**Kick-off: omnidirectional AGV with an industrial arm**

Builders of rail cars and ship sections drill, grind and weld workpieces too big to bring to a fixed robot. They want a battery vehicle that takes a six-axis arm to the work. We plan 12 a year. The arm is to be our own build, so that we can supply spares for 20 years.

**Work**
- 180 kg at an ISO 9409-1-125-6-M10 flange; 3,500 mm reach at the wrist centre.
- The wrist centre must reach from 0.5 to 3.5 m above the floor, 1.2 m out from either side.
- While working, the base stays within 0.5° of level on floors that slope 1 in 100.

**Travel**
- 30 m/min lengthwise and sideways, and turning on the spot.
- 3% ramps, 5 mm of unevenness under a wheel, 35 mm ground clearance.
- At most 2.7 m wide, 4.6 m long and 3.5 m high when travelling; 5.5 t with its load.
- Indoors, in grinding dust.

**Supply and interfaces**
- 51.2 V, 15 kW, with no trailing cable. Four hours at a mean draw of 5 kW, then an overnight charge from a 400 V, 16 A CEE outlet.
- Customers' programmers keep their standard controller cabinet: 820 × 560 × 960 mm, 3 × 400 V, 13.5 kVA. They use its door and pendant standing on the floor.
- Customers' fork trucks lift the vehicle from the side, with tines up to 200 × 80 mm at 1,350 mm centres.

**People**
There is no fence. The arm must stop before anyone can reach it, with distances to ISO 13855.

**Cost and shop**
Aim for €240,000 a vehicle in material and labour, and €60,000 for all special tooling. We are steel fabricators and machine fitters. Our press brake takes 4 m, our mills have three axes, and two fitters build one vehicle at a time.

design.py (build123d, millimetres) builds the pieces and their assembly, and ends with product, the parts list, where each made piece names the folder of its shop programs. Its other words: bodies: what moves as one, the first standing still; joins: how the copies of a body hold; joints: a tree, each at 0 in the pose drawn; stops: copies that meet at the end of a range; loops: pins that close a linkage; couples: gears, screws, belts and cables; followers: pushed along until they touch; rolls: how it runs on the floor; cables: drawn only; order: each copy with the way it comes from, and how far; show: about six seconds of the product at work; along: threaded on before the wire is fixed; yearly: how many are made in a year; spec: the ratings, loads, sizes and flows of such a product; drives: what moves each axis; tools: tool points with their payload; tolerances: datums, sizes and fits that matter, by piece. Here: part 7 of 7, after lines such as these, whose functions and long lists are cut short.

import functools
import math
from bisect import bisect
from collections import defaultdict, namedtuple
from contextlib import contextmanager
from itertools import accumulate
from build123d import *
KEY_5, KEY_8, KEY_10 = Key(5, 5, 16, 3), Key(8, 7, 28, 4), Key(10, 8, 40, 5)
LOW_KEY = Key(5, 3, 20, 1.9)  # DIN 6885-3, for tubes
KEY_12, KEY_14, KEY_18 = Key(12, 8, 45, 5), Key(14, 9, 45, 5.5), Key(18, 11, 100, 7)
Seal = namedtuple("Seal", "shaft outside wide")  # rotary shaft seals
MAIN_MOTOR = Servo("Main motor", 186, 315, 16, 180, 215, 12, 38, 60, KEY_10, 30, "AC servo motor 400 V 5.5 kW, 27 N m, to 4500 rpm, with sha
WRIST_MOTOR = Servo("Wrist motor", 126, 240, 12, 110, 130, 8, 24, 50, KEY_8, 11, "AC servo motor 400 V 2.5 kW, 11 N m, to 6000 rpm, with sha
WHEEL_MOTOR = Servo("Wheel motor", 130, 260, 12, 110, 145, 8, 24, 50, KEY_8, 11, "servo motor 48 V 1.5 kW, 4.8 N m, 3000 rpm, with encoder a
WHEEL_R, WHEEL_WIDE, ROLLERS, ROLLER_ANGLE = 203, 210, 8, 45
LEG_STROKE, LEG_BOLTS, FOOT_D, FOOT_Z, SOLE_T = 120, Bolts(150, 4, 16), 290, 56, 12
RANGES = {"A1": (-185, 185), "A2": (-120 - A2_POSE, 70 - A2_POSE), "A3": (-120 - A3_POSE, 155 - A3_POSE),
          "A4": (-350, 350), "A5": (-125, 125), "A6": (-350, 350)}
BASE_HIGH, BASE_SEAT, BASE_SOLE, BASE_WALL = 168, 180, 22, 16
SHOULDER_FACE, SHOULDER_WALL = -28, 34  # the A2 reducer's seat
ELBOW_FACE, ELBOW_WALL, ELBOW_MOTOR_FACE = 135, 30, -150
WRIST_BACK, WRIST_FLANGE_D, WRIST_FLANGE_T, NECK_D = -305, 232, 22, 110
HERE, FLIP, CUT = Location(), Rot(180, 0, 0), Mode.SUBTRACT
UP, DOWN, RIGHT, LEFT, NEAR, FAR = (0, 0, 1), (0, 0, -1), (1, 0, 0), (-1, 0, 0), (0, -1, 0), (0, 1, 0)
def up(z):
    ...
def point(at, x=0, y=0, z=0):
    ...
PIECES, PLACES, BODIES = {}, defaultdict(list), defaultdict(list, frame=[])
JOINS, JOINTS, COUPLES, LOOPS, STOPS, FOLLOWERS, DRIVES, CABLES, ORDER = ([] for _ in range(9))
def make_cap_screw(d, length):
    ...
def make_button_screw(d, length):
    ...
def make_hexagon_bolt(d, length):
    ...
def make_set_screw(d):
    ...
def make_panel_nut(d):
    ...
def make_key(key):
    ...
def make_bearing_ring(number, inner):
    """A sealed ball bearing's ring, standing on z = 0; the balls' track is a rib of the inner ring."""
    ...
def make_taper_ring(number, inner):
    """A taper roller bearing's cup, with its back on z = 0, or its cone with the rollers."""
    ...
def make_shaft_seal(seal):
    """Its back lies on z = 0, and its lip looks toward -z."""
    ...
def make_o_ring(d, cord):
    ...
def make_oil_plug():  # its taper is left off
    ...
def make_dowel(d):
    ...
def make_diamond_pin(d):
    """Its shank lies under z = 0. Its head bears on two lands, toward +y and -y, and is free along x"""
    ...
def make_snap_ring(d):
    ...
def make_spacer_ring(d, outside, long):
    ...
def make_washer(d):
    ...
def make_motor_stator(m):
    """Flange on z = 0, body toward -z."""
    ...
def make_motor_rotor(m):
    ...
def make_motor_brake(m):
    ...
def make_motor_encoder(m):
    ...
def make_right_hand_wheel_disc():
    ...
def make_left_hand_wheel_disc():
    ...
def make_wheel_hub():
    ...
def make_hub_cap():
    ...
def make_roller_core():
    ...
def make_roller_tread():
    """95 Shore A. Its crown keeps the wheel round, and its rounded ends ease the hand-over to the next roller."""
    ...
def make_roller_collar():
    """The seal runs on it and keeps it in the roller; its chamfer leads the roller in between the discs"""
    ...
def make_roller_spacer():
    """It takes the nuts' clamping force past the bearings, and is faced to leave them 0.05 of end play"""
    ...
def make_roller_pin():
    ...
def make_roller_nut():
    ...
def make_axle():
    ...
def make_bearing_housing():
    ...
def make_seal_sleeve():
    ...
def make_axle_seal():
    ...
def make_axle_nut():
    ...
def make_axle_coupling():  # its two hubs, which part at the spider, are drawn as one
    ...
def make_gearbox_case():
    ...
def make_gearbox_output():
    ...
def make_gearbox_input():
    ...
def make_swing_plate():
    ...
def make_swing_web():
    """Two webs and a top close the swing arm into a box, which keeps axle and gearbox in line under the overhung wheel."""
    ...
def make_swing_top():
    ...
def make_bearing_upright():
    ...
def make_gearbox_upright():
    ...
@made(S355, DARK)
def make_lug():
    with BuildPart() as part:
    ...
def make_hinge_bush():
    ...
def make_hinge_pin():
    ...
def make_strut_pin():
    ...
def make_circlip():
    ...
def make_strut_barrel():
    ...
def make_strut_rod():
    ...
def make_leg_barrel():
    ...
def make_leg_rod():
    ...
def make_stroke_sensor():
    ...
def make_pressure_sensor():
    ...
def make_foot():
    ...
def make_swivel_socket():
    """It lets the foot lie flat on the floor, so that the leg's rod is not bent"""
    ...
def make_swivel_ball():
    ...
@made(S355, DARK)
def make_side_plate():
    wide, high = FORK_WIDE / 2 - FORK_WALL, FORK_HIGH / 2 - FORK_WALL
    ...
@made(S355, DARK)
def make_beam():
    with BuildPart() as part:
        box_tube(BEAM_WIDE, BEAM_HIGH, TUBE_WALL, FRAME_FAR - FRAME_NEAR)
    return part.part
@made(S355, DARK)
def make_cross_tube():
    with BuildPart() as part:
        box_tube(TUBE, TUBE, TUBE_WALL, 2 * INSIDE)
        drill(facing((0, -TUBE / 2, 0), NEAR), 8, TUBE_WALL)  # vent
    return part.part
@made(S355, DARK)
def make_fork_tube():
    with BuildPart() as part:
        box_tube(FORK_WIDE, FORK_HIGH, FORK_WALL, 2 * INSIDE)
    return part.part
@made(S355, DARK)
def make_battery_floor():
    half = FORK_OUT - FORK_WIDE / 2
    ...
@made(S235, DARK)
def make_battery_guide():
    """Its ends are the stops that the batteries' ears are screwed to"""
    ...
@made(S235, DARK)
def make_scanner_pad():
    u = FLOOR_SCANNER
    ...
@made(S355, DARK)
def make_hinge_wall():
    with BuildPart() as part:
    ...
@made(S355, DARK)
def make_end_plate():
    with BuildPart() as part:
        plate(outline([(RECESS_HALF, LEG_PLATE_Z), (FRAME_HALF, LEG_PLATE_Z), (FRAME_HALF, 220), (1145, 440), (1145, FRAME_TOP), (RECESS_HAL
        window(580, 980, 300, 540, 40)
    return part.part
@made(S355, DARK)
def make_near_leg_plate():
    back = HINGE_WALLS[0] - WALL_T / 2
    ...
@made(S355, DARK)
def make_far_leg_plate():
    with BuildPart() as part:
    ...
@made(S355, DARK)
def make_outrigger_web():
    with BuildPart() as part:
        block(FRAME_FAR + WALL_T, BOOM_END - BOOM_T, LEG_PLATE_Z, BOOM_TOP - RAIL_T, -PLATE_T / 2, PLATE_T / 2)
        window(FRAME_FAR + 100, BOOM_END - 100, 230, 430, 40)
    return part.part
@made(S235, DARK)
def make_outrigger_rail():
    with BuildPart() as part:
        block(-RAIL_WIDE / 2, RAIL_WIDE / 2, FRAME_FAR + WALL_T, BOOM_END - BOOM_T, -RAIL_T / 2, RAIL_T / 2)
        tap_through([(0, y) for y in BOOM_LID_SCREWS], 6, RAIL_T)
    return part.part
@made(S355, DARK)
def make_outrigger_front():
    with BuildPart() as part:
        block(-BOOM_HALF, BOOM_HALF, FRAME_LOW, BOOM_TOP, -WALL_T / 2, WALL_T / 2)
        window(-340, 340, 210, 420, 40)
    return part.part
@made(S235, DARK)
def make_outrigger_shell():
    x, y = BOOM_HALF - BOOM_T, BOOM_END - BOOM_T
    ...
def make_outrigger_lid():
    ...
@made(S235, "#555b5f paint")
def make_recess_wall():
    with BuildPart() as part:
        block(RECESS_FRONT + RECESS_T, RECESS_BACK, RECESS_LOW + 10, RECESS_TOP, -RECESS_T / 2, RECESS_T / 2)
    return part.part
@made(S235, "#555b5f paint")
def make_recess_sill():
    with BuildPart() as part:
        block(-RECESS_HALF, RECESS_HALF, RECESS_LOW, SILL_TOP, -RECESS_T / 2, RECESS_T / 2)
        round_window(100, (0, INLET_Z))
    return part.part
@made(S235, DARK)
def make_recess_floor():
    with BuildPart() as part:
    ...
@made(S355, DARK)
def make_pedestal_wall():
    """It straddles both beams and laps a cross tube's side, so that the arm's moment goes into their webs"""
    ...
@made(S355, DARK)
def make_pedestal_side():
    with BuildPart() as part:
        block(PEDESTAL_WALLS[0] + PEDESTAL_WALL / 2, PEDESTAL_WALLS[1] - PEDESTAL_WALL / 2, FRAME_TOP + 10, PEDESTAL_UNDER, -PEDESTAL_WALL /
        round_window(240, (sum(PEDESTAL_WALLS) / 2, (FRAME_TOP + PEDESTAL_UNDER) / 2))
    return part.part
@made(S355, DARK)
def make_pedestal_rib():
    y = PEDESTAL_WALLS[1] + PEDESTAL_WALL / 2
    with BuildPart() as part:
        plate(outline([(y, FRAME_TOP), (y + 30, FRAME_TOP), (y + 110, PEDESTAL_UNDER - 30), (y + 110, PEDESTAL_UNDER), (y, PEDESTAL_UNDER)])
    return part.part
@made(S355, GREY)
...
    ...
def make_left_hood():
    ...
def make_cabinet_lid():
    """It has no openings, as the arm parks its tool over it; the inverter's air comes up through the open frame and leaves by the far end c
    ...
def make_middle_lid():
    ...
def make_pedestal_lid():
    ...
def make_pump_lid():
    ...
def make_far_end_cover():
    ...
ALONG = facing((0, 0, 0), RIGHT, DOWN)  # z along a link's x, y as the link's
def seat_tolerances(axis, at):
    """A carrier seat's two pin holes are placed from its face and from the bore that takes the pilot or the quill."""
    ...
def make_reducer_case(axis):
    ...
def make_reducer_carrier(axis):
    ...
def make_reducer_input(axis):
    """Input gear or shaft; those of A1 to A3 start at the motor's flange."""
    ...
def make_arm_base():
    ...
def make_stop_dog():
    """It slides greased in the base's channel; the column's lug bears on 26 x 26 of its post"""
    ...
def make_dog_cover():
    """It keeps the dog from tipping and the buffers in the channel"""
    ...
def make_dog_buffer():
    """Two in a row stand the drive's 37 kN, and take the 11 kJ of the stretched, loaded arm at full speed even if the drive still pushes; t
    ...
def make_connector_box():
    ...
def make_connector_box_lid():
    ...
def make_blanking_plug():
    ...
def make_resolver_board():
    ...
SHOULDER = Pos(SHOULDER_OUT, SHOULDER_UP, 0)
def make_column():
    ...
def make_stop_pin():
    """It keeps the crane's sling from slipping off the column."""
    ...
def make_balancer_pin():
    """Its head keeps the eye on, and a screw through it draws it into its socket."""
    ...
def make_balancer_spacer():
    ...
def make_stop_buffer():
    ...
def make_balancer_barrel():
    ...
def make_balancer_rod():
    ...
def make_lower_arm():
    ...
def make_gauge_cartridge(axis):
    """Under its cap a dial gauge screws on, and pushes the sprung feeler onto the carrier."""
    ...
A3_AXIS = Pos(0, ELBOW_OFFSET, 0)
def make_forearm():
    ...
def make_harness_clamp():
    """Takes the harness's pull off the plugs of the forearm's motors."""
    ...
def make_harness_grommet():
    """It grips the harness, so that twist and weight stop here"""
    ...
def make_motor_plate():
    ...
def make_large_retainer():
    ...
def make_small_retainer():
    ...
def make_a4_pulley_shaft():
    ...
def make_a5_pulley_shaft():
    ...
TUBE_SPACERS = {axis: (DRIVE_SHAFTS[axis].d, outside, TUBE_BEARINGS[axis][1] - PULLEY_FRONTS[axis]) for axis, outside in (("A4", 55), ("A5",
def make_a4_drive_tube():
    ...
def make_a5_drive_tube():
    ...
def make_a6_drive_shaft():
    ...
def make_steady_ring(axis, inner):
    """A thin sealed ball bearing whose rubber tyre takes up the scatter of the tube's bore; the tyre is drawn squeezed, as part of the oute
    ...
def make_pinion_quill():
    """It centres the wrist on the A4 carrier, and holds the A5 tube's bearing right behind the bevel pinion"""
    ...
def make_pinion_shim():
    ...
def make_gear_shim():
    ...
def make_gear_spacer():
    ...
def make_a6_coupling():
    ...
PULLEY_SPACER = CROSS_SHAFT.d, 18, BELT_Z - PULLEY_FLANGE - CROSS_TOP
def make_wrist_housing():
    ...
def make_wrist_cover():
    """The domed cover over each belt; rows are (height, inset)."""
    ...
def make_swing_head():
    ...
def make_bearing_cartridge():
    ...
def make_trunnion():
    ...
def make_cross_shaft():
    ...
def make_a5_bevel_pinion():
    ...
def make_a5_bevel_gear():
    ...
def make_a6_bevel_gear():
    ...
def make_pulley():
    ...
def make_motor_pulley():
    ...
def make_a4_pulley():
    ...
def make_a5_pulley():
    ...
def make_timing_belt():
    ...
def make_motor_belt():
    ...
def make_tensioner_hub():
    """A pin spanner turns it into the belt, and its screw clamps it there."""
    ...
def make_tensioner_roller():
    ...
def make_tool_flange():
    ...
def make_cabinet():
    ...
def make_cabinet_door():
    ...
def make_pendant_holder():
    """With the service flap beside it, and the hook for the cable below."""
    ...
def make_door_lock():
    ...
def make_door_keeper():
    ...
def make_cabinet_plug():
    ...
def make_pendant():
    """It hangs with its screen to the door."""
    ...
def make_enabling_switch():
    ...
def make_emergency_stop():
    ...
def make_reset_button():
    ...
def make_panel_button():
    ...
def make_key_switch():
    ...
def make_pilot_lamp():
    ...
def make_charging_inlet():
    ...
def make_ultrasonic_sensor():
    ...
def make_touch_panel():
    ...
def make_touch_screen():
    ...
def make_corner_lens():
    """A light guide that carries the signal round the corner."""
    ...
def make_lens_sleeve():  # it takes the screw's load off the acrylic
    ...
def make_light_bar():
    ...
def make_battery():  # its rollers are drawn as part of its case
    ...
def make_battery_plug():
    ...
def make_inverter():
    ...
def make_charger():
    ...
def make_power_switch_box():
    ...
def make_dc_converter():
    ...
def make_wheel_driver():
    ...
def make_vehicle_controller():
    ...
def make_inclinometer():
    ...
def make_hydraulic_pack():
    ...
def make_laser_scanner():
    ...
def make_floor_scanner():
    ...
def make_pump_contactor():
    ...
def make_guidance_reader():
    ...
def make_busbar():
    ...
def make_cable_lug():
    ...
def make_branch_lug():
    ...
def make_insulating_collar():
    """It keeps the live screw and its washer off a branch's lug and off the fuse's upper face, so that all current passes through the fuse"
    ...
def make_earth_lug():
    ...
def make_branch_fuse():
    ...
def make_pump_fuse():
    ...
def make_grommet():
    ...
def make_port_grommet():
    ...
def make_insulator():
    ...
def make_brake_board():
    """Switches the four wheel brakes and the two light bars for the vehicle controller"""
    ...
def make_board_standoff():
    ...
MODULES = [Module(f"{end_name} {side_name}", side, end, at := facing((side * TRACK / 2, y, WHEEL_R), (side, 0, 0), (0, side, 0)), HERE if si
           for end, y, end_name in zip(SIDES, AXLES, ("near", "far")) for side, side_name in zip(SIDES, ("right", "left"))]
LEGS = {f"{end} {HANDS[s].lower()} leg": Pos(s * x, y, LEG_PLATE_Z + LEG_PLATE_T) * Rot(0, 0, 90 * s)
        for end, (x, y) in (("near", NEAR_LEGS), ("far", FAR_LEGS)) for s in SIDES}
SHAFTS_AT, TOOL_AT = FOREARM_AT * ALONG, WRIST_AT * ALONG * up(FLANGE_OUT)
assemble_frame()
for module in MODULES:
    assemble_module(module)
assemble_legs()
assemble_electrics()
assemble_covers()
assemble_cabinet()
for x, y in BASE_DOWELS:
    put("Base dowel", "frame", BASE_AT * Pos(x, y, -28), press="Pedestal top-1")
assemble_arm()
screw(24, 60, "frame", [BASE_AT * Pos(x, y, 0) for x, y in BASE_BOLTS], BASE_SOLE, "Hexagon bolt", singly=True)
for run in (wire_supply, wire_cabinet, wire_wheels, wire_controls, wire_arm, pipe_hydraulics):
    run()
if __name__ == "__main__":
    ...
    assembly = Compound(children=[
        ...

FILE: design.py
        *[at * make_deck_bearer() for at in PLACES["Deck bearer"]],  # Deck bearer
        PLACES["Far end cover"][0] * make_far_end_cover(),  # Far end cover-1
        *[at * make_strut_barrel() for at in PLACES["Strut barrel"]],  # Strut barrel
        *[at * make_strut_rod() for at in PLACES["Strut rod"]],  # Strut rod
        *[at * make_strut_pin() for at in PLACES["Strut pin"]],  # Strut pin
        *[at * make_circlip() for at in PLACES["Circlip"]],  # Circlip
        *[at * make_swing_plate() for at in PLACES["Swing plate"]],  # Swing plate
        *[at * make_bearing_upright() for at in PLACES["Bearing upright"]],  # Bearing upright
        *[at * make_gearbox_upright() for at in PLACES["Gearbox upright"]],  # Gearbox upright
        *[at * make_swing_web() for at in PLACES["Swing web"]],  # Swing web
        *[at * make_swing_top() for at in PLACES["Swing top"]],  # Swing top
        *[at * make_hinge_bush() for at in PLACES["Hinge bush"]],  # Hinge bush
        *[at * make_bearing_housing() for at in PLACES["Bearing housing"]],  # Bearing housing
        *[at * make_cap_screw(12, 35) for at in PLACES["Cap screw M12x35"]],  # Cap screw M12x35
        *[at * make_taper_ring("30212", False) for at in PLACES["Bearing 30212 cup"]],  # Bearing 30212 cup
        *[at * make_taper_ring("30212", True) for at in PLACES["Bearing 30212 cone"]],  # Bearing 30212 cone
        *[at * make_axle_seal() for at in PLACES["Axle seal"]],  # Axle seal
        *[at * make_axle() for at in PLACES["Axle"]],  # Axle
        *[at * make_seal_sleeve() for at in PLACES["Seal sleeve"]],  # Seal sleeve
        *[at * make_axle_nut() for at in PLACES["Axle nut"]],  # Axle nut
        *[at * make_key(KEY_18) for at in PLACES["Key 18x11x100"]],  # Key 18x11x100
        *[at * make_key(KEY_14) for at in PLACES["Key 14x9x45"]],  # Key 14x9x45
        *[at * make_axle_coupling() for at in PLACES["Axle coupling"]],  # Axle coupling
        *[at * make_gearbox_case() for at in PLACES["Gearbox case"]],  # Gearbox case
        *[at * make_gearbox_output() for at in PLACES["Gearbox output"]],  # Gearbox output
        *[at * make_gearbox_input() for at in PLACES["Gearbox input"]],  # Gearbox input
        *[at * make_cap_screw(10, 30) for at in PLACES["Cap screw M10x30"]],  # Cap screw M10x30
        *[at * make_motor_stator(WHEEL_MOTOR) for at in PLACES["Wheel motor stator"]],  # Wheel motor stator
        *[at * make_motor_rotor(WHEEL_MOTOR) for at in PLACES["Wheel motor rotor"]],  # Wheel motor rotor
        *[at * make_motor_brake(WHEEL_MOTOR) for at in PLACES["Wheel motor brake"]],  # Wheel motor brake
        *[at * make_motor_encoder(WHEEL_MOTOR) for at in PLACES["Wheel motor encoder"]],  # Wheel motor encoder
        *[at * make_cap_screw(8, 25) for at in PLACES["Cap screw M8x25"]],  # Cap screw M8x25
        *[at * make_hinge_pin() for at in PLACES["Hinge pin"]],  # Hinge pin
        *[at * make_wheel_hub() for at in PLACES["Wheel hub"]],  # Wheel hub
        *[at * make_diamond_pin(10) for at in PLACES["Diamond pin 10x20"]],  # Diamond pin 10x20
        *[at * make_left_hand_wheel_disc() for at in PLACES["Left hand wheel disc"]],  # Left hand wheel disc
        *[at * make_roller_core() for at in PLACES["Roller core"]],  # Roller core
        *[at * make_roller_tread() for at in PLACES["Roller tread"]],  # Roller tread
        *[at * make_taper_ring("30202", False) for at in PLACES["Bearing 30202 cup"]],  # Bearing 30202 cup
        *[at * make_taper_ring("30202", True) for at in PLACES["Bearing 30202 cone"]],  # Bearing 30202 cone
        *[at * make_shaft_seal(Seal(25, 35, 4)) for at in PLACES["Shaft seal 25x35x4"]],  # Shaft seal 25x35x4
        *[at * make_roller_collar() for at in PLACES["Roller collar"]],  # Roller collar
        *[at * make_roller_spacer() for at in PLACES["Roller spacer"]],  # Roller spacer
        *[at * make_roller_pin() for at in PLACES["Roller pin"]],  # Roller pin
        *[at * make_roller_nut() for at in PLACES["Roller nut"]],  # Roller nut
        *[at * make_hub_cap() for at in PLACES["Hub cap"]],  # Hub cap
        *[at * make_cap_screw(8, 20) for at in PLACES["Cap screw M8x20"]],  # Cap screw M8x20
        *[at * make_cap_screw(16, 35) for at in PLACES["Cap screw M16x35"]],  # Cap screw M16x35
        *[at * make_right_hand_wheel_disc() for at in PLACES["Right hand wheel disc"]],  # Right hand wheel disc
        *[at * make_leg_barrel() for at in PLACES["Leg barrel"]],  # Leg barrel
        *[at * make_leg_rod() for at in PLACES["Leg rod"]],  # Leg rod
        *[at * make_cap_screw(16, 40) for at in PLACES["Cap screw M16x40"]],  # Cap screw M16x40
        *[at * make_stroke_sensor() for at in PLACES["Stroke sensor"]],  # Stroke sensor
        *[at * make_pressure_sensor() for at in PLACES["Pressure sensor"]],  # Pressure sensor
        *[at * make_foot() for at in PLACES["Foot"]],  # Foot
        *[at * make_swivel_socket() for at in PLACES["Swivel socket"]],  # Swivel socket
        *[at * make_swivel_ball() for at in PLACES["Swivel ball"]],  # Swivel ball
        *[at * make_button_screw(8, 16) for at in PLACES["Button screw M8x16"]],  # Button screw M8x16
        *[at * make_battery() for at in PLACES["Battery"]],  # Battery
        *[at * make_cap_screw(10, 25) for at in PLACES["Cap screw M10x25"]],  # Cap screw M10x25
        *[at * make_battery_plug() for at in PLACES["Battery plug"]],  # Battery plug
        PLACES["Inverter"][0] * make_inverter(),  # Inverter-1
        *[at * make_cap_screw(6, 10) for at in PLACES["Cap screw M6x10"]],  # Cap screw M6x10
        PLACES["Charger"][0] * make_charger(),  # Charger-1
        PLACES["Power switch box"][0] * make_power_switch_box(),  # Power switch box-1
        PLACES["Dc converter"][0] * make_dc_converter(),  # Dc converter-1
        *[at * make_wheel_driver() for at in PLACES["Wheel driver"]],  # Wheel driver
        PLACES["Vehicle controller"][0] * make_vehicle_controller(),  # Vehicle controller-1
        PLACES["Inclinometer"][0] * make_inclinometer(),  # Inclinometer-1
        PLACES["Hydraulic pack"][0] * make_hydraulic_pack(),  # Hydraulic pack-1
        PLACES["Pump contactor"][0] * make_pump_contactor(),  # Pump contactor-1
        *[at * make_floor_scanner() for at in PLACES["Floor scanner"]],  # Floor scanner
        *[at * make_emergency_stop() for at in PLACES["Emergency stop"]],  # Emergency stop
        *[at * make_panel_nut(22) for at in PLACES["Panel nut M22"]],  # Panel nut M22

        *[at * make_insulator() for at in PLACES["Insulator"]],  # Insulator
        *[at * make_busbar() for at in PLACES["Busbar"]],  # Busbar
        *[at * make_cap_screw(6, 20) for at in PLACES["Cap screw M6x20"]],  # Cap screw M6x20
        *[at * make_branch_fuse() for at in PLACES["Branch fuse"]],  # Branch fuse
        *[at * make_branch_lug() for at in PLACES["Branch lug"]],  # Branch lug
        *[at * make_insulating_collar() for at in PLACES["Insulating collar"]],  # Insulating collar
        *[at * make_washer(8) for at in PLACES["Washer M8"]],  # Washer M8
        *[at * make_cable_lug() for at in PLACES["Cable lug"]],  # Cable lug
        *[at * make_cap_screw(8, 12) for at in PLACES["Cap screw M8x12"]],  # Cap screw M8x12
        PLACES["Pump fuse"][0] * make_pump_fuse(),  # Pump fuse-1
        *[at * make_earth_lug() for at in PLACES["Earth lug"]],  # Earth lug
        *[at * make_cap_screw(6, 8) for at in PLACES["Cap screw M6x8"]],  # Cap screw M6x8
        *[at * make_port_grommet() for at in PLACES["Port grommet"]],  # Port grommet
        *[at * make_board_standoff() for at in PLACES["Board standoff"]],  # Board standoff
        PLACES["Brake board"][0] * make_brake_board(),  # Brake board-1
        *[at * make_cap_screw(3, 6) for at in PLACES["Cap screw M3x6"]],  # Cap screw M3x6
        PLACES["Guidance reader"][0] * make_guidance_reader(),  # Guidance reader-1
        *[at * make_cap_screw(4, 8) for at in PLACES["Cap screw M4x8"]],  # Cap screw M4x8
        *[at * make_ultrasonic_sensor() for at in PLACES["Ultrasonic sensor"]],  # Ultrasonic sensor
        *[at * make_panel_nut(18) for at in PLACES["Panel nut M18"]],  # Panel nut M18
        PLACES["Outrigger lid"][0] * make_outrigger_lid(),  # Outrigger lid-1
        *[at * make_grommet() for at in PLACES["Grommet"]],  # Grommet
        *[at * make_button_screw(6, 12) for at in PLACES["Button screw M6x12"]],  # Button screw M6x12
        *[at * make_laser_scanner() for at in PLACES["Laser scanner"]],  # Laser scanner
        PLACES["End bar"][0] * make_end_bar(),  # End bar-1
        PLACES["Charging inlet"][0] * make_charging_inlet(),  # Charging inlet-1
        PLACES["Panel nut M56"][0] * make_panel_nut(56),  # Panel nut M56-1
        PLACES["Reset button"][0] * make_reset_button(),  # Reset button-1
        PLACES["Right skirt"][0] * make_right_skirt(),  # Right skirt-1
        PLACES["Right corner cover"][0] * make_right_corner_cover(),  # Right corner cover-1
        *[at * make_button_screw(10, 16) for at in PLACES["Button screw M10x16"]],  # Button screw M10x16
        *[at * make_corner_lens() for at in PLACES["Corner lens"]],  # Corner lens
        *[at * make_lens_sleeve() for at in PLACES["Lens sleeve"]],  # Lens sleeve
        *[at * make_button_screw(5, 25) for at in PLACES["Button screw M5x25"]],  # Button screw M5x25
        *[at * make_light_bar() for at in PLACES["Light bar"]],  # Light bar
        PLACES["Right belt"][0] * make_right_belt(),  # Right belt-1
        PLACES["Right end belt"][0] * make_right_end_belt(),  # Right end belt-1
        *[at * make_fascia_cheek() for at in PLACES["Fascia cheek"]],  # Fascia cheek
        PLACES["Panel pocket"][0] * make_panel_pocket(),  # Panel pocket-1
        PLACES["Touch panel"][0] * make_touch_panel(),  # Touch panel-1
        PLACES["Touch screen"][0] * make_touch_screen(),  # Touch screen-1
        PLACES["Pilot lamp"][0] * make_pilot_lamp(),  # Pilot lamp-1
        *[at * make_panel_button() for at in PLACES["Panel button"]],  # Panel button
        PLACES["Key switch"][0] * make_key_switch(),  # Key switch-1
        *[at * make_button_screw(6, 10) for at in PLACES["Button screw M6x10"]],  # Button screw M6x10
        PLACES["Right deck side"][0] * make_right_deck_side(),  # Right deck side-1
        PLACES["Right hood"][0] * make_right_hood(),  # Right hood-1
        PLACES["Left skirt"][0] * make_left_skirt(),  # Left skirt-1
        PLACES["Left corner cover"][0] * make_left_corner_cover(),  # Left corner cover-1
        PLACES["Left belt"][0] * make_left_belt(),  # Left belt-1
        PLACES["Left end belt"][0] * make_left_end_belt(),  # Left end belt-1
        PLACES["Left deck side"][0] * make_left_deck_side(),  # Left deck side-1
        PLACES["Left hood"][0] * make_left_hood(),  # Left hood-1
        PLACES["Cabinet lid"][0] * make_cabinet_lid(),  # Cabinet lid-1
        PLACES["Middle lid"][0] * make_middle_lid(),  # Middle lid-1
        *[at * make_pedestal_lid() for at in PLACES["Pedestal lid"]],  # Pedestal lid
        PLACES["Pump lid"][0] * make_pump_lid(),  # Pump lid-1
        PLACES["Cabinet"][0] * make_cabinet(),  # Cabinet-1
        PLACES["Cabinet door"][0] * make_cabinet_door(),  # Cabinet door-1
        PLACES["Cap screw M6x25"][0] * make_cap_screw(6, 25),  # Cap screw M6x25-1
        *[at * make_door_keeper() for at in PLACES["Door keeper"]],  # Door keeper
        *[at * make_button_screw(6, 40) for at in PLACES["Button screw M6x40"]],  # Button screw M6x40
        PLACES["Door lock"][0] * make_door_lock(),  # Door lock-1
        *[at * make_button_screw(6, 20) for at in PLACES["Button screw M6x20"]],  # Button screw M6x20
        PLACES["Pendant holder"][0] * make_pendant_holder(),  # Pendant holder-1
        *[at * make_cap_screw(6, 16) for at in PLACES["Cap screw M6x16"]],  # Cap screw M6x16
        *[at * make_cap_screw(12, 25) for at in PLACES["Cap screw M12x25"]],  # Cap screw M12x25
        *[at * make_cabinet_plug() for at in PLACES["Cabinet plug"]],  # Cabinet plug
        PLACES["Pendant"][0] * make_pendant(),  # Pendant-1
        *[at * make_enabling_switch() for at in PLACES["Enabling switch"]],  # Enabling switch
        *[at * make_base_dowel() for at in PLACES["Base dowel"]],  # Base dowel
        PLACES["Column"][0] * make_column(),  # Column-1
        PLACES["Stop pin"][0] * make_stop_pin(),  # Stop pin-1
        PLACES["Cap screw M16x80"][0] * make_cap_screw(16, 80),  # Cap screw M16x80-1
        PLACES["Shaft seal 100x120x12"][0] * make_shaft_seal(Seal(100, 120, 12)),  # Shaft seal 100x120x12-1
        PLACES["A1 reducer case"][0] * make_reducer_case("A1"),  # A1 reducer case-1
        PLACES["A1 reducer carrier"][0] * make_reducer_carrier("A1"),  # A1 reducer carrier-1
        PLACES["O-ring 470x3"][0] * make_o_ring(470, 3),  # O-ring 470x3-1
        *[at * make_cap_screw(16, 55) for at in PLACES["Cap screw M16x55"]],  # Cap screw M16x55
        PLACES["A1 gauge cartridge"][0] * make_gauge_cartridge("A1"),  # A1 gauge cartridge-1
        *[at * make_oil_plug() for at in PLACES["Oil plug"]],  # Oil plug
        *[at * make_diamond_pin(16) for at in PLACES["Diamond pin 16x32"]],  # Diamond pin 16x32
        PLACES["Arm base"][0] * make_arm_base(),  # Arm base-1
        *[at * make_dog_buffer() for at in PLACES["Dog buffer"]],  # Dog buffer
        PLACES["Stop dog"][0] * make_stop_dog(),  # Stop dog-1
        PLACES["Dog cover"][0] * make_dog_cover(),  # Dog cover-1
        *[at * make_button_screw(10, 30) for at in PLACES["Button screw M10x30"]],  # Button screw M10x30
        *[at * make_cap_screw(16, 60) for at in PLACES["Cap screw M16x60"]],  # Cap screw M16x60
        *[at * make_motor_stator(MAIN_MOTOR) for at in PLACES["Main motor stator"]],  # Main motor stator
        *[at * make_motor_rotor(MAIN_MOTOR) for at in PLACES["Main motor rotor"]],  # Main motor rotor
        *[at * make_motor_brake(MAIN_MOTOR) for at in PLACES["Main motor brake"]],  # Main motor brake
        *[at * make_motor_encoder(MAIN_MOTOR) for at in PLACES["Main motor encoder"]],  # Main motor encoder
        *[at * make_o_ring(180, 2) for at in PLACES["O-ring 180x2"]],  # O-ring 180x2
        PLACES["A1 reducer input"][0] * make_reducer_input("A1"),  # A1 reducer input-1
        *[at * make_set_screw(8) for at in PLACES["Set screw M8x8"]],  # Set screw M8x8
        PLACES["Connector box"][0] * make_connector_box(),  # Connector box-1
        *[at * make_harness_grommet() for at in PLACES["Harness grommet"]],  # Harness grommet
        PLACES["Resolver board"][0] * make_resolver_board(),  # Resolver board-1
        *[at * make_cap_screw(3, 8) for at in PLACES["Cap screw M3x8"]],  # Cap screw M3x8
        PLACES["Connector box lid"][0] * make_connector_box_lid(),  # Connector box lid-1
        *[at * make_blanking_plug() for at in PLACES["Blanking plug"]],  # Blanking plug
        *[at * make_panel_nut(20) for at in PLACES["Panel nut M20"]],  # Panel nut M20
        *[at * make_balancer_pin() for at in PLACES["Buffer pin"]],  # Buffer pin
        *[at * make_stop_buffer() for at in PLACES["Stop buffer"]],  # Stop buffer
        *[at * make_cap_screw(12, 110) for at in PLACES["Cap screw M12x110"]],  # Cap screw M12x110
        PLACES["Lower arm"][0] * make_lower_arm(),  # Lower arm-1
        PLACES["A2 reducer case"][0] * make_reducer_case("A2"),  # A2 reducer case-1
        PLACES["A2 reducer carrier"][0] * make_reducer_carrier("A2"),  # A2 reducer carrier-1
        PLACES["O-ring 380x3"][0] * make_o_ring(380, 3),  # O-ring 380x3-1
        PLACES["Gauge cartridge"][0] * make_gauge_cartridge("A2"),  # Gauge cartridge-1
        PLACES["A3 reducer case"][0] * make_reducer_case("A3"),  # A3 reducer case-1
        PLACES["A3 reducer carrier"][0] * make_reducer_carrier("A3"),  # A3 reducer carrier-1
        PLACES["O-ring 280x3"][0] * make_o_ring(280, 3),  # O-ring 280x3-1
        PLACES["Shaft seal 24x40x7"][0] * make_shaft_seal(Seal(24, 40, 7)),  # Shaft seal 24x40x7-1
        *[at * make_cap_screw(12, 45) for at in PLACES["Cap screw M12x45"]],  # Cap screw M12x45
        PLACES["A3 gauge cartridge"][0] * make_gauge_cartridge("A3"),  # A3 gauge cartridge-1
        PLACES["A2 reducer input"][0] * make_reducer_input("A2"),  # A2 reducer input-1
        *[at * make_balancer_spacer() for at in PLACES["Balancer spacer"]],  # Balancer spacer
        PLACES["Balancer barrel"][0] * make_balancer_barrel(),  # Balancer barrel-1
        PLACES["Balancer rod"][0] * make_balancer_rod(),  # Balancer rod-1
        *[at * make_balancer_pin() for at in PLACES["Balancer pin"]],  # Balancer pin
        PLACES["Forearm"][0] * make_forearm(),  # Forearm-1
        *[at * make_washer(16) for at in PLACES["Washer M16"]],  # Washer M16
        PLACES["A3 reducer input"][0] * make_reducer_input("A3"),  # A3 reducer input-1
        PLACES["A4 drive tube"][0] * make_a4_drive_tube(),  # A4 drive tube-1
        PLACES["Bearing 6010 outer ring"][0] * make_bearing_ring("6010", False),  # Bearing 6010 outer ring-1
        PLACES["Bearing 6010 inner ring"][0] * make_bearing_ring("6010", True),  # Bearing 6010 inner ring-1
        PLACES["Spacer ring 50x55x10"][0] * make_spacer_ring(*TUBE_SPACERS["A4"]),  # Spacer ring 50x55x10-1
        *[at * make_key(LOW_KEY) for at in PLACES["Key 5x3x20"]],  # Key 5x3x20
        PLACES["Large retainer"][0] * make_large_retainer(),  # Large retainer-1
        *[at * make_cap_screw(5, 16) for at in PLACES["Cap screw M5x16"]],  # Cap screw M5x16
        PLACES["A4 pulley shaft"][0] * make_a4_pulley_shaft(),  # A4 pulley shaft-1
        *[at * make_bearing_ring("6808", False) for at in PLACES["Bearing 6808 outer ring"]],  # Bearing 6808 outer ring
        *[at * make_bearing_ring("6808", True) for at in PLACES["Bearing 6808 inner ring"]],  # Bearing 6808 inner ring
        *[at * make_snap_ring(40) for at in PLACES["Snap ring 40"]],  # Snap ring 40
        *[at * make_small_retainer() for at in PLACES["Small retainer"]],  # Small retainer
        PLACES["A4 pulley"][0] * make_a4_pulley(),  # A4 pulley-1
        *[at * make_motor_pulley() for at in PLACES["Motor pulley"]],  # Motor pulley
        *[at * make_motor_belt() for at in PLACES["Motor belt"]],  # Motor belt
        *[at * make_tensioner_hub() for at in PLACES["Tensioner hub"]],  # Tensioner hub
        *[at * make_tensioner_roller() for at in PLACES["Tensioner roller"]],  # Tensioner roller
        *[at * make_cap_screw(6, 50) for at in PLACES["Cap screw M6x50"]],  # Cap screw M6x50
        PLACES["A4 reducer case"][0] * make_reducer_case("A4"),  # A4 reducer case-1
        PLACES["A4 reducer carrier"][0] * make_reducer_carrier("A4"),  # A4 reducer carrier-1
        PLACES["A4 reducer input"][0] * make_reducer_input("A4"),  # A4 reducer input-1
        *[at * make_cap_screw(8, 35) for at in PLACES["Cap screw M8x35"]],  # Cap screw M8x35
        PLACES["A4 gauge cartridge"][0] * make_gauge_cartridge("A4"),  # A4 gauge cartridge-1
        PLACES["A5 drive tube"][0] * make_a5_drive_tube(),  # A5 drive tube-1
        PLACES["Bearing 6806 outer ring"][0] * make_bearing_ring("6806", False),  # Bearing 6806 outer ring-1
        PLACES["Bearing 6806 inner ring"][0] * make_bearing_ring("6806", True),  # Bearing 6806 inner ring-1
        PLACES["Spacer ring 30x32x4"][0] * make_spacer_ring(*TUBE_SPACERS["A5"]),  # Spacer ring 30x32x4-1
        PLACES["A5 steady outer ring"][0] * make_steady_ring("A5", False),  # A5 steady outer ring-1
        PLACES["A5 steady inner ring"][0] * make_steady_ring("A5", True),  # A5 steady inner ring-1
        PLACES["A5 pulley shaft"][0] * make_a5_pulley_shaft(),  # A5 pulley shaft-1
        PLACES["A5 pulley"][0] * make_a5_pulley(),  # A5 pulley-1
        PLACES["A6 drive shaft"][0] * make_a6_drive_shaft(),  # A6 drive shaft-1
        *[at * make_steady_ring("A6", False) for at in PLACES["A6 steady outer ring"]],  # A6 steady outer ring
        *[at * make_steady_ring("A6", True) for at in PLACES["A6 steady inner ring"]],  # A6 steady inner ring
        *[at * make_key(KEY_5) for at in PLACES["Key 5x5x16"]],  # Key 5x5x16
        PLACES["A6 coupling"][0] * make_a6_coupling(),  # A6 coupling-1
        *[at * make_set_screw(5) for at in PLACES["Set screw M5x8"]],  # Set screw M5x8
        PLACES["Shaft seal 15x23x3"][0] * make_shaft_seal(Seal(15, 23, 3)),  # Shaft seal 15x23x3-1
        PLACES["Snap ring 15"][0] * make_snap_ring(15),  # Snap ring 15-1
        PLACES["Pinion quill"][0] * make_pinion_quill(),  # Pinion quill-1
        PLACES["O-ring 98x2"][0] * make_o_ring(98, 2),  # O-ring 98x2-1
        *[at * make_bearing_ring("6006", False) for at in PLACES["Bearing 6006 outer ring"]],  # Bearing 6006 outer ring
        *[at * make_bearing_ring("6006", True) for at in PLACES["Bearing 6006 inner ring"]],  # Bearing 6006 inner ring
        PLACES["Pinion shim"][0] * make_pinion_shim(),  # Pinion shim-1
        PLACES["A5 bevel pinion"][0] * make_a5_bevel_pinion(),  # A5 bevel pinion-1
        *[at * make_a6_bevel_gear() for at in PLACES["A6 bevel gear"]],  # A6 bevel gear
        *[at * make_gear_shim() for at in PLACES["Gear shim"]],  # Gear shim
        PLACES["Wrist housing"][0] * make_wrist_housing(),  # Wrist housing-1
        *[at * make_bearing_ring("6002", False) for at in PLACES["Bearing 6002 outer ring"]],  # Bearing 6002 outer ring
        *[at * make_bearing_ring("6002", True) for at in PLACES["Bearing 6002 inner ring"]],  # Bearing 6002 inner ring
        *[at * make_washer(12) for at in PLACES["Washer M12"]],  # Washer M12
        *[at * make_bearing_cartridge() for at in PLACES["Bearing cartridge"]],  # Bearing cartridge
        *[at * make_cross_shaft() for at in PLACES["Cross shaft"]],  # Cross shaft
        *[at * make_spacer_ring(*PULLEY_SPACER) for at in PLACES["Spacer ring 15x18x7"]],  # Spacer ring 15x18x7
        PLACES["A5 bevel gear"][0] * make_a5_bevel_gear(),  # A5 bevel gear-1
        *[at * make_o_ring(88, 2) for at in PLACES["O-ring 88x2"]],  # O-ring 88x2
        *[at * make_cap_screw(5, 20) for at in PLACES["Cap screw M5x20"]],  # Cap screw M5x20
        *[at * make_gear_spacer() for at in PLACES["Gear spacer"]],  # Gear spacer
        PLACES["Swing head"][0] * make_swing_head(),  # Swing head-1
        PLACES["A5 reducer case"][0] * make_reducer_case("A5"),  # A5 reducer case-1
        PLACES["A5 reducer carrier"][0] * make_reducer_carrier("A5"),  # A5 reducer carrier-1
        PLACES["A5 reducer input"][0] * make_reducer_input("A5"),  # A5 reducer input-1
        *[at * make_o_ring(56, 2) for at in PLACES["O-ring 56x2"]],  # O-ring 56x2
        *[at * make_cap_screw(8, 30) for at in PLACES["Cap screw M8x30"]],  # Cap screw M8x30
        *[at * make_cap_screw(10, 80) for at in PLACES["Cap screw M10x80"]],  # Cap screw M10x80
        PLACES["A5 gauge cartridge"][0] * make_gauge_cartridge("A5"),  # A5 gauge cartridge-1
        PLACES["Bearing 6820 outer ring"][0] * make_bearing_ring("6820", False),  # Bearing 6820 outer ring-1
        PLACES["Bearing 6820 inner ring"][0] * make_bearing_ring("6820", True),  # Bearing 6820 inner ring-1
        PLACES["Trunnion"][0] * make_trunnion(),  # Trunnion-1
        *[at * make_cap_screw(8, 60) for at in PLACES["Cap screw M8x60"]],  # Cap screw M8x60
        PLACES["A6 reducer case"][0] * make_reducer_case("A6"),  # A6 reducer case-1
        PLACES["A6 reducer carrier"][0] * make_reducer_carrier("A6"),  # A6 reducer carrier-1
        PLACES["A6 reducer input"][0] * make_reducer_input("A6"),  # A6 reducer input-1
        PLACES["A6 gauge cartridge"][0] * make_gauge_cartridge("A6"),  # A6 gauge cartridge-1
        *[at * make_diamond_pin(8) for at in PLACES["Diamond pin 8x24"]],  # Diamond pin 8x24
        PLACES["Dowel 8x24"][0] * make_dowel(8),  # Dowel 8x24-1
        PLACES["Tool flange"][0] * make_tool_flange(),  # Tool flange-1
        *[at * make_pulley() for at in PLACES["Pulley"]],  # Pulley
        *[at * make_timing_belt() for at in PLACES["Timing belt"]],  # Timing belt
        *[at * make_wrist_cover() for at in PLACES["Wrist cover"]],  # Wrist cover
        PLACES["Motor plate"][0] * make_motor_plate(),  # Motor plate-1
        *[at * make_motor_stator(WRIST_MOTOR) for at in PLACES["Wrist motor stator"]],  # Wrist motor stator
        *[at * make_motor_rotor(WRIST_MOTOR) for at in PLACES["Wrist motor rotor"]],  # Wrist motor rotor
        *[at * make_motor_brake(WRIST_MOTOR) for at in PLACES["Wrist motor brake"]],  # Wrist motor brake
        *[at * make_motor_encoder(WRIST_MOTOR) for at in PLACES["Wrist motor encoder"]],  # Wrist motor encoder
        PLACES["Harness clamp"][0] * make_harness_clamp(),  # Harness clamp-1
        PLACES["Cap screw M8x16"][0] * make_cap_screw(8, 16),  # Cap screw M8x16-1
        *[at * make_hexagon_bolt(24, 60) for at in PLACES["Hexagon bolt M24x60"]],  # Hexagon bolt M24x60
    ])

product = {
    "name": "Omnidirectional AGV with six-axis arm",
    "yearly": 12,

    "pieces": PIECES,
    "bodies": BODIES,
    "joins": JOINS,
    "joints": JOINTS,
    "loops": LOOPS,
    "couples": COUPLES,
    "followers": FOLLOWERS,
    "stops": STOPS,  # the stops of A1 to A3 lie just past the controller's ranges
    "drives": DRIVES,
    "tolerances": {"Arm base": seat_tolerances("A1", up(BASE_SEAT) * Rot(0, 0, 90)), "Column": seat_tolerances("A2", SHOULDER * up(SHOULDER_FACE)),
                   "Forearm": seat_tolerances("A3", A3_AXIS * up(ELBOW_FACE)), "Wrist housing": seat_tolerances("A4", ALONG * up(WRIST_BACK) * FLIP)},
    "tools": [{"on": "Tool flange-1", "at": point(TOOL_AT), "payload_kg": 180}],
    "rolls": {"along": FAR, "wheels": [[f"{m.name} wheel", *[f"Roller tread-{ROLLERS * k + n + 1}" for n in range(ROLLERS)]] for k, m in enumerate(MODULES)]},
    # Rails
    #   51.2 V, 400 A: two batteries, each with its 300 A fuse and plug -> switch box (breaker, two safety contactors) -> busbars
    #     on the plus bar: a 60 A fuse for each wheel driver and 100 A for the pump, each on an insulated screw; arm and wheels never run together
    #   58 V, 100 A: 400 V inlet -> charger -> 12 mm leads -> 125 A fuse in the switch box -> breaker -> batteries; it charges with the key off and the contactors open
    #   51.2 V, 11 A: control outlet of the switch box, behind the breaker and ahead of the contactors, 16 A fuse -> key switch in the side panel -> converter, 5 mm
    #   24 V, 20 A: converter -> vehicle controller and brake board. The key starts the controller, which precharges the busbars and closes the contactors on reset
    #   3 x 400 V, 22 A: inverter on the busbars -> supply plug of the cabinet
    #   earth: inlet, charger and inverter each have a lead to their own screw in the frame; cabinet and arm have a core in their power cables
    # Consumers
    #   4 wheel motors, 40 A, 100 A peak: a wheel driver each, 14 mm cable; encoder to the same driver, 8 mm; brake, 0.8 A, from the brake board, 6 mm
    #   3 main motors, 19 A, 40 A peak, and 3 wrist motors, 10 A, with their brakes: drives and brake outputs of the cabinet,
    #     30 mm cable (10 x 6, 9 x 2.5 and 4 x 1 mm2) to the connector box, then 13 mm to each motor
    #   6 resolvers: 8 mm each to the resolver board, then the 10 mm data cable to the cabinet
    #   pump motor, 61 A: busbars -> pump contactors -> motor, 12 mm leads of 25 mm2; it runs only to move the legs or to top up the accumulator
    #   seat valves, shut without power: vehicle controller, 8 mm; 12 mm hoses from the valve block to legs and suspension cylinders
    #   coils and mirror contacts of the main and the pump contactors, and the charger's drive-away lock: vehicle controller, 6 mm each
    #   2 light bars: brake board, 5 mm
    #   6 stop buttons (two at each end, one on each side), reset, panel, 4 floor scanners (one for each way of travel), 2 scanners on the outrigger,
    #     4 ultrasonic sensors, floor camera: inputs of the vehicle controller, 6 mm each
    #   a stroke and a pressure sensor on each leg, a stroke sensor in each suspension cylinder, inclinometer: inputs of the vehicle controller, 6 mm each
    # Each leg goes down until its pressure shows the floor, and then all four lift together and level the deck. The controller frees the arm, through the cabinet's
    # safety plug, once every leg bears 5 kN and the deck lies within 0.3 degrees, and stops it past 0.5; it frees the wheels only with all four legs up
    # A stop button or a scanner takes the torque off the wheel drivers (violet cables), drops the brakes, opens the pump contactors, shuts the valves,
    # and stops the arm through the cabinet's safety plug (9 mm); the controller stays alive
    "cables": CABLES,  # the hydraulic hoses stand among them
    "order": ORDER,
    "show": [{"move": {"roll": 900}, "seconds": 1.3},
             {"move": {leg: FOOT_Z for leg in LEGS}, "seconds": 0.5},
             {"move": {"A1": 80, "A2": 70, "A3": -35, "A5": 45, "A6": 90}, "seconds": 1.4},
             {"move": {"A1": 0, "A2": 30, "A3": -45, "A4": 90, "A5": -45, "A6": -90}, "seconds": 1.2},
             {"move": {"A1": -110, "A2": 75, "A3": -50, "A4": 0, "A5": 55, "A6": -270}, "seconds": 1.3},
             {"move": {axis: 0 for axis in RANGES}, "seconds": 1.3}],
    "spec": {"grams": 4530000, "volts": 51.2, "watts": 15000},
}
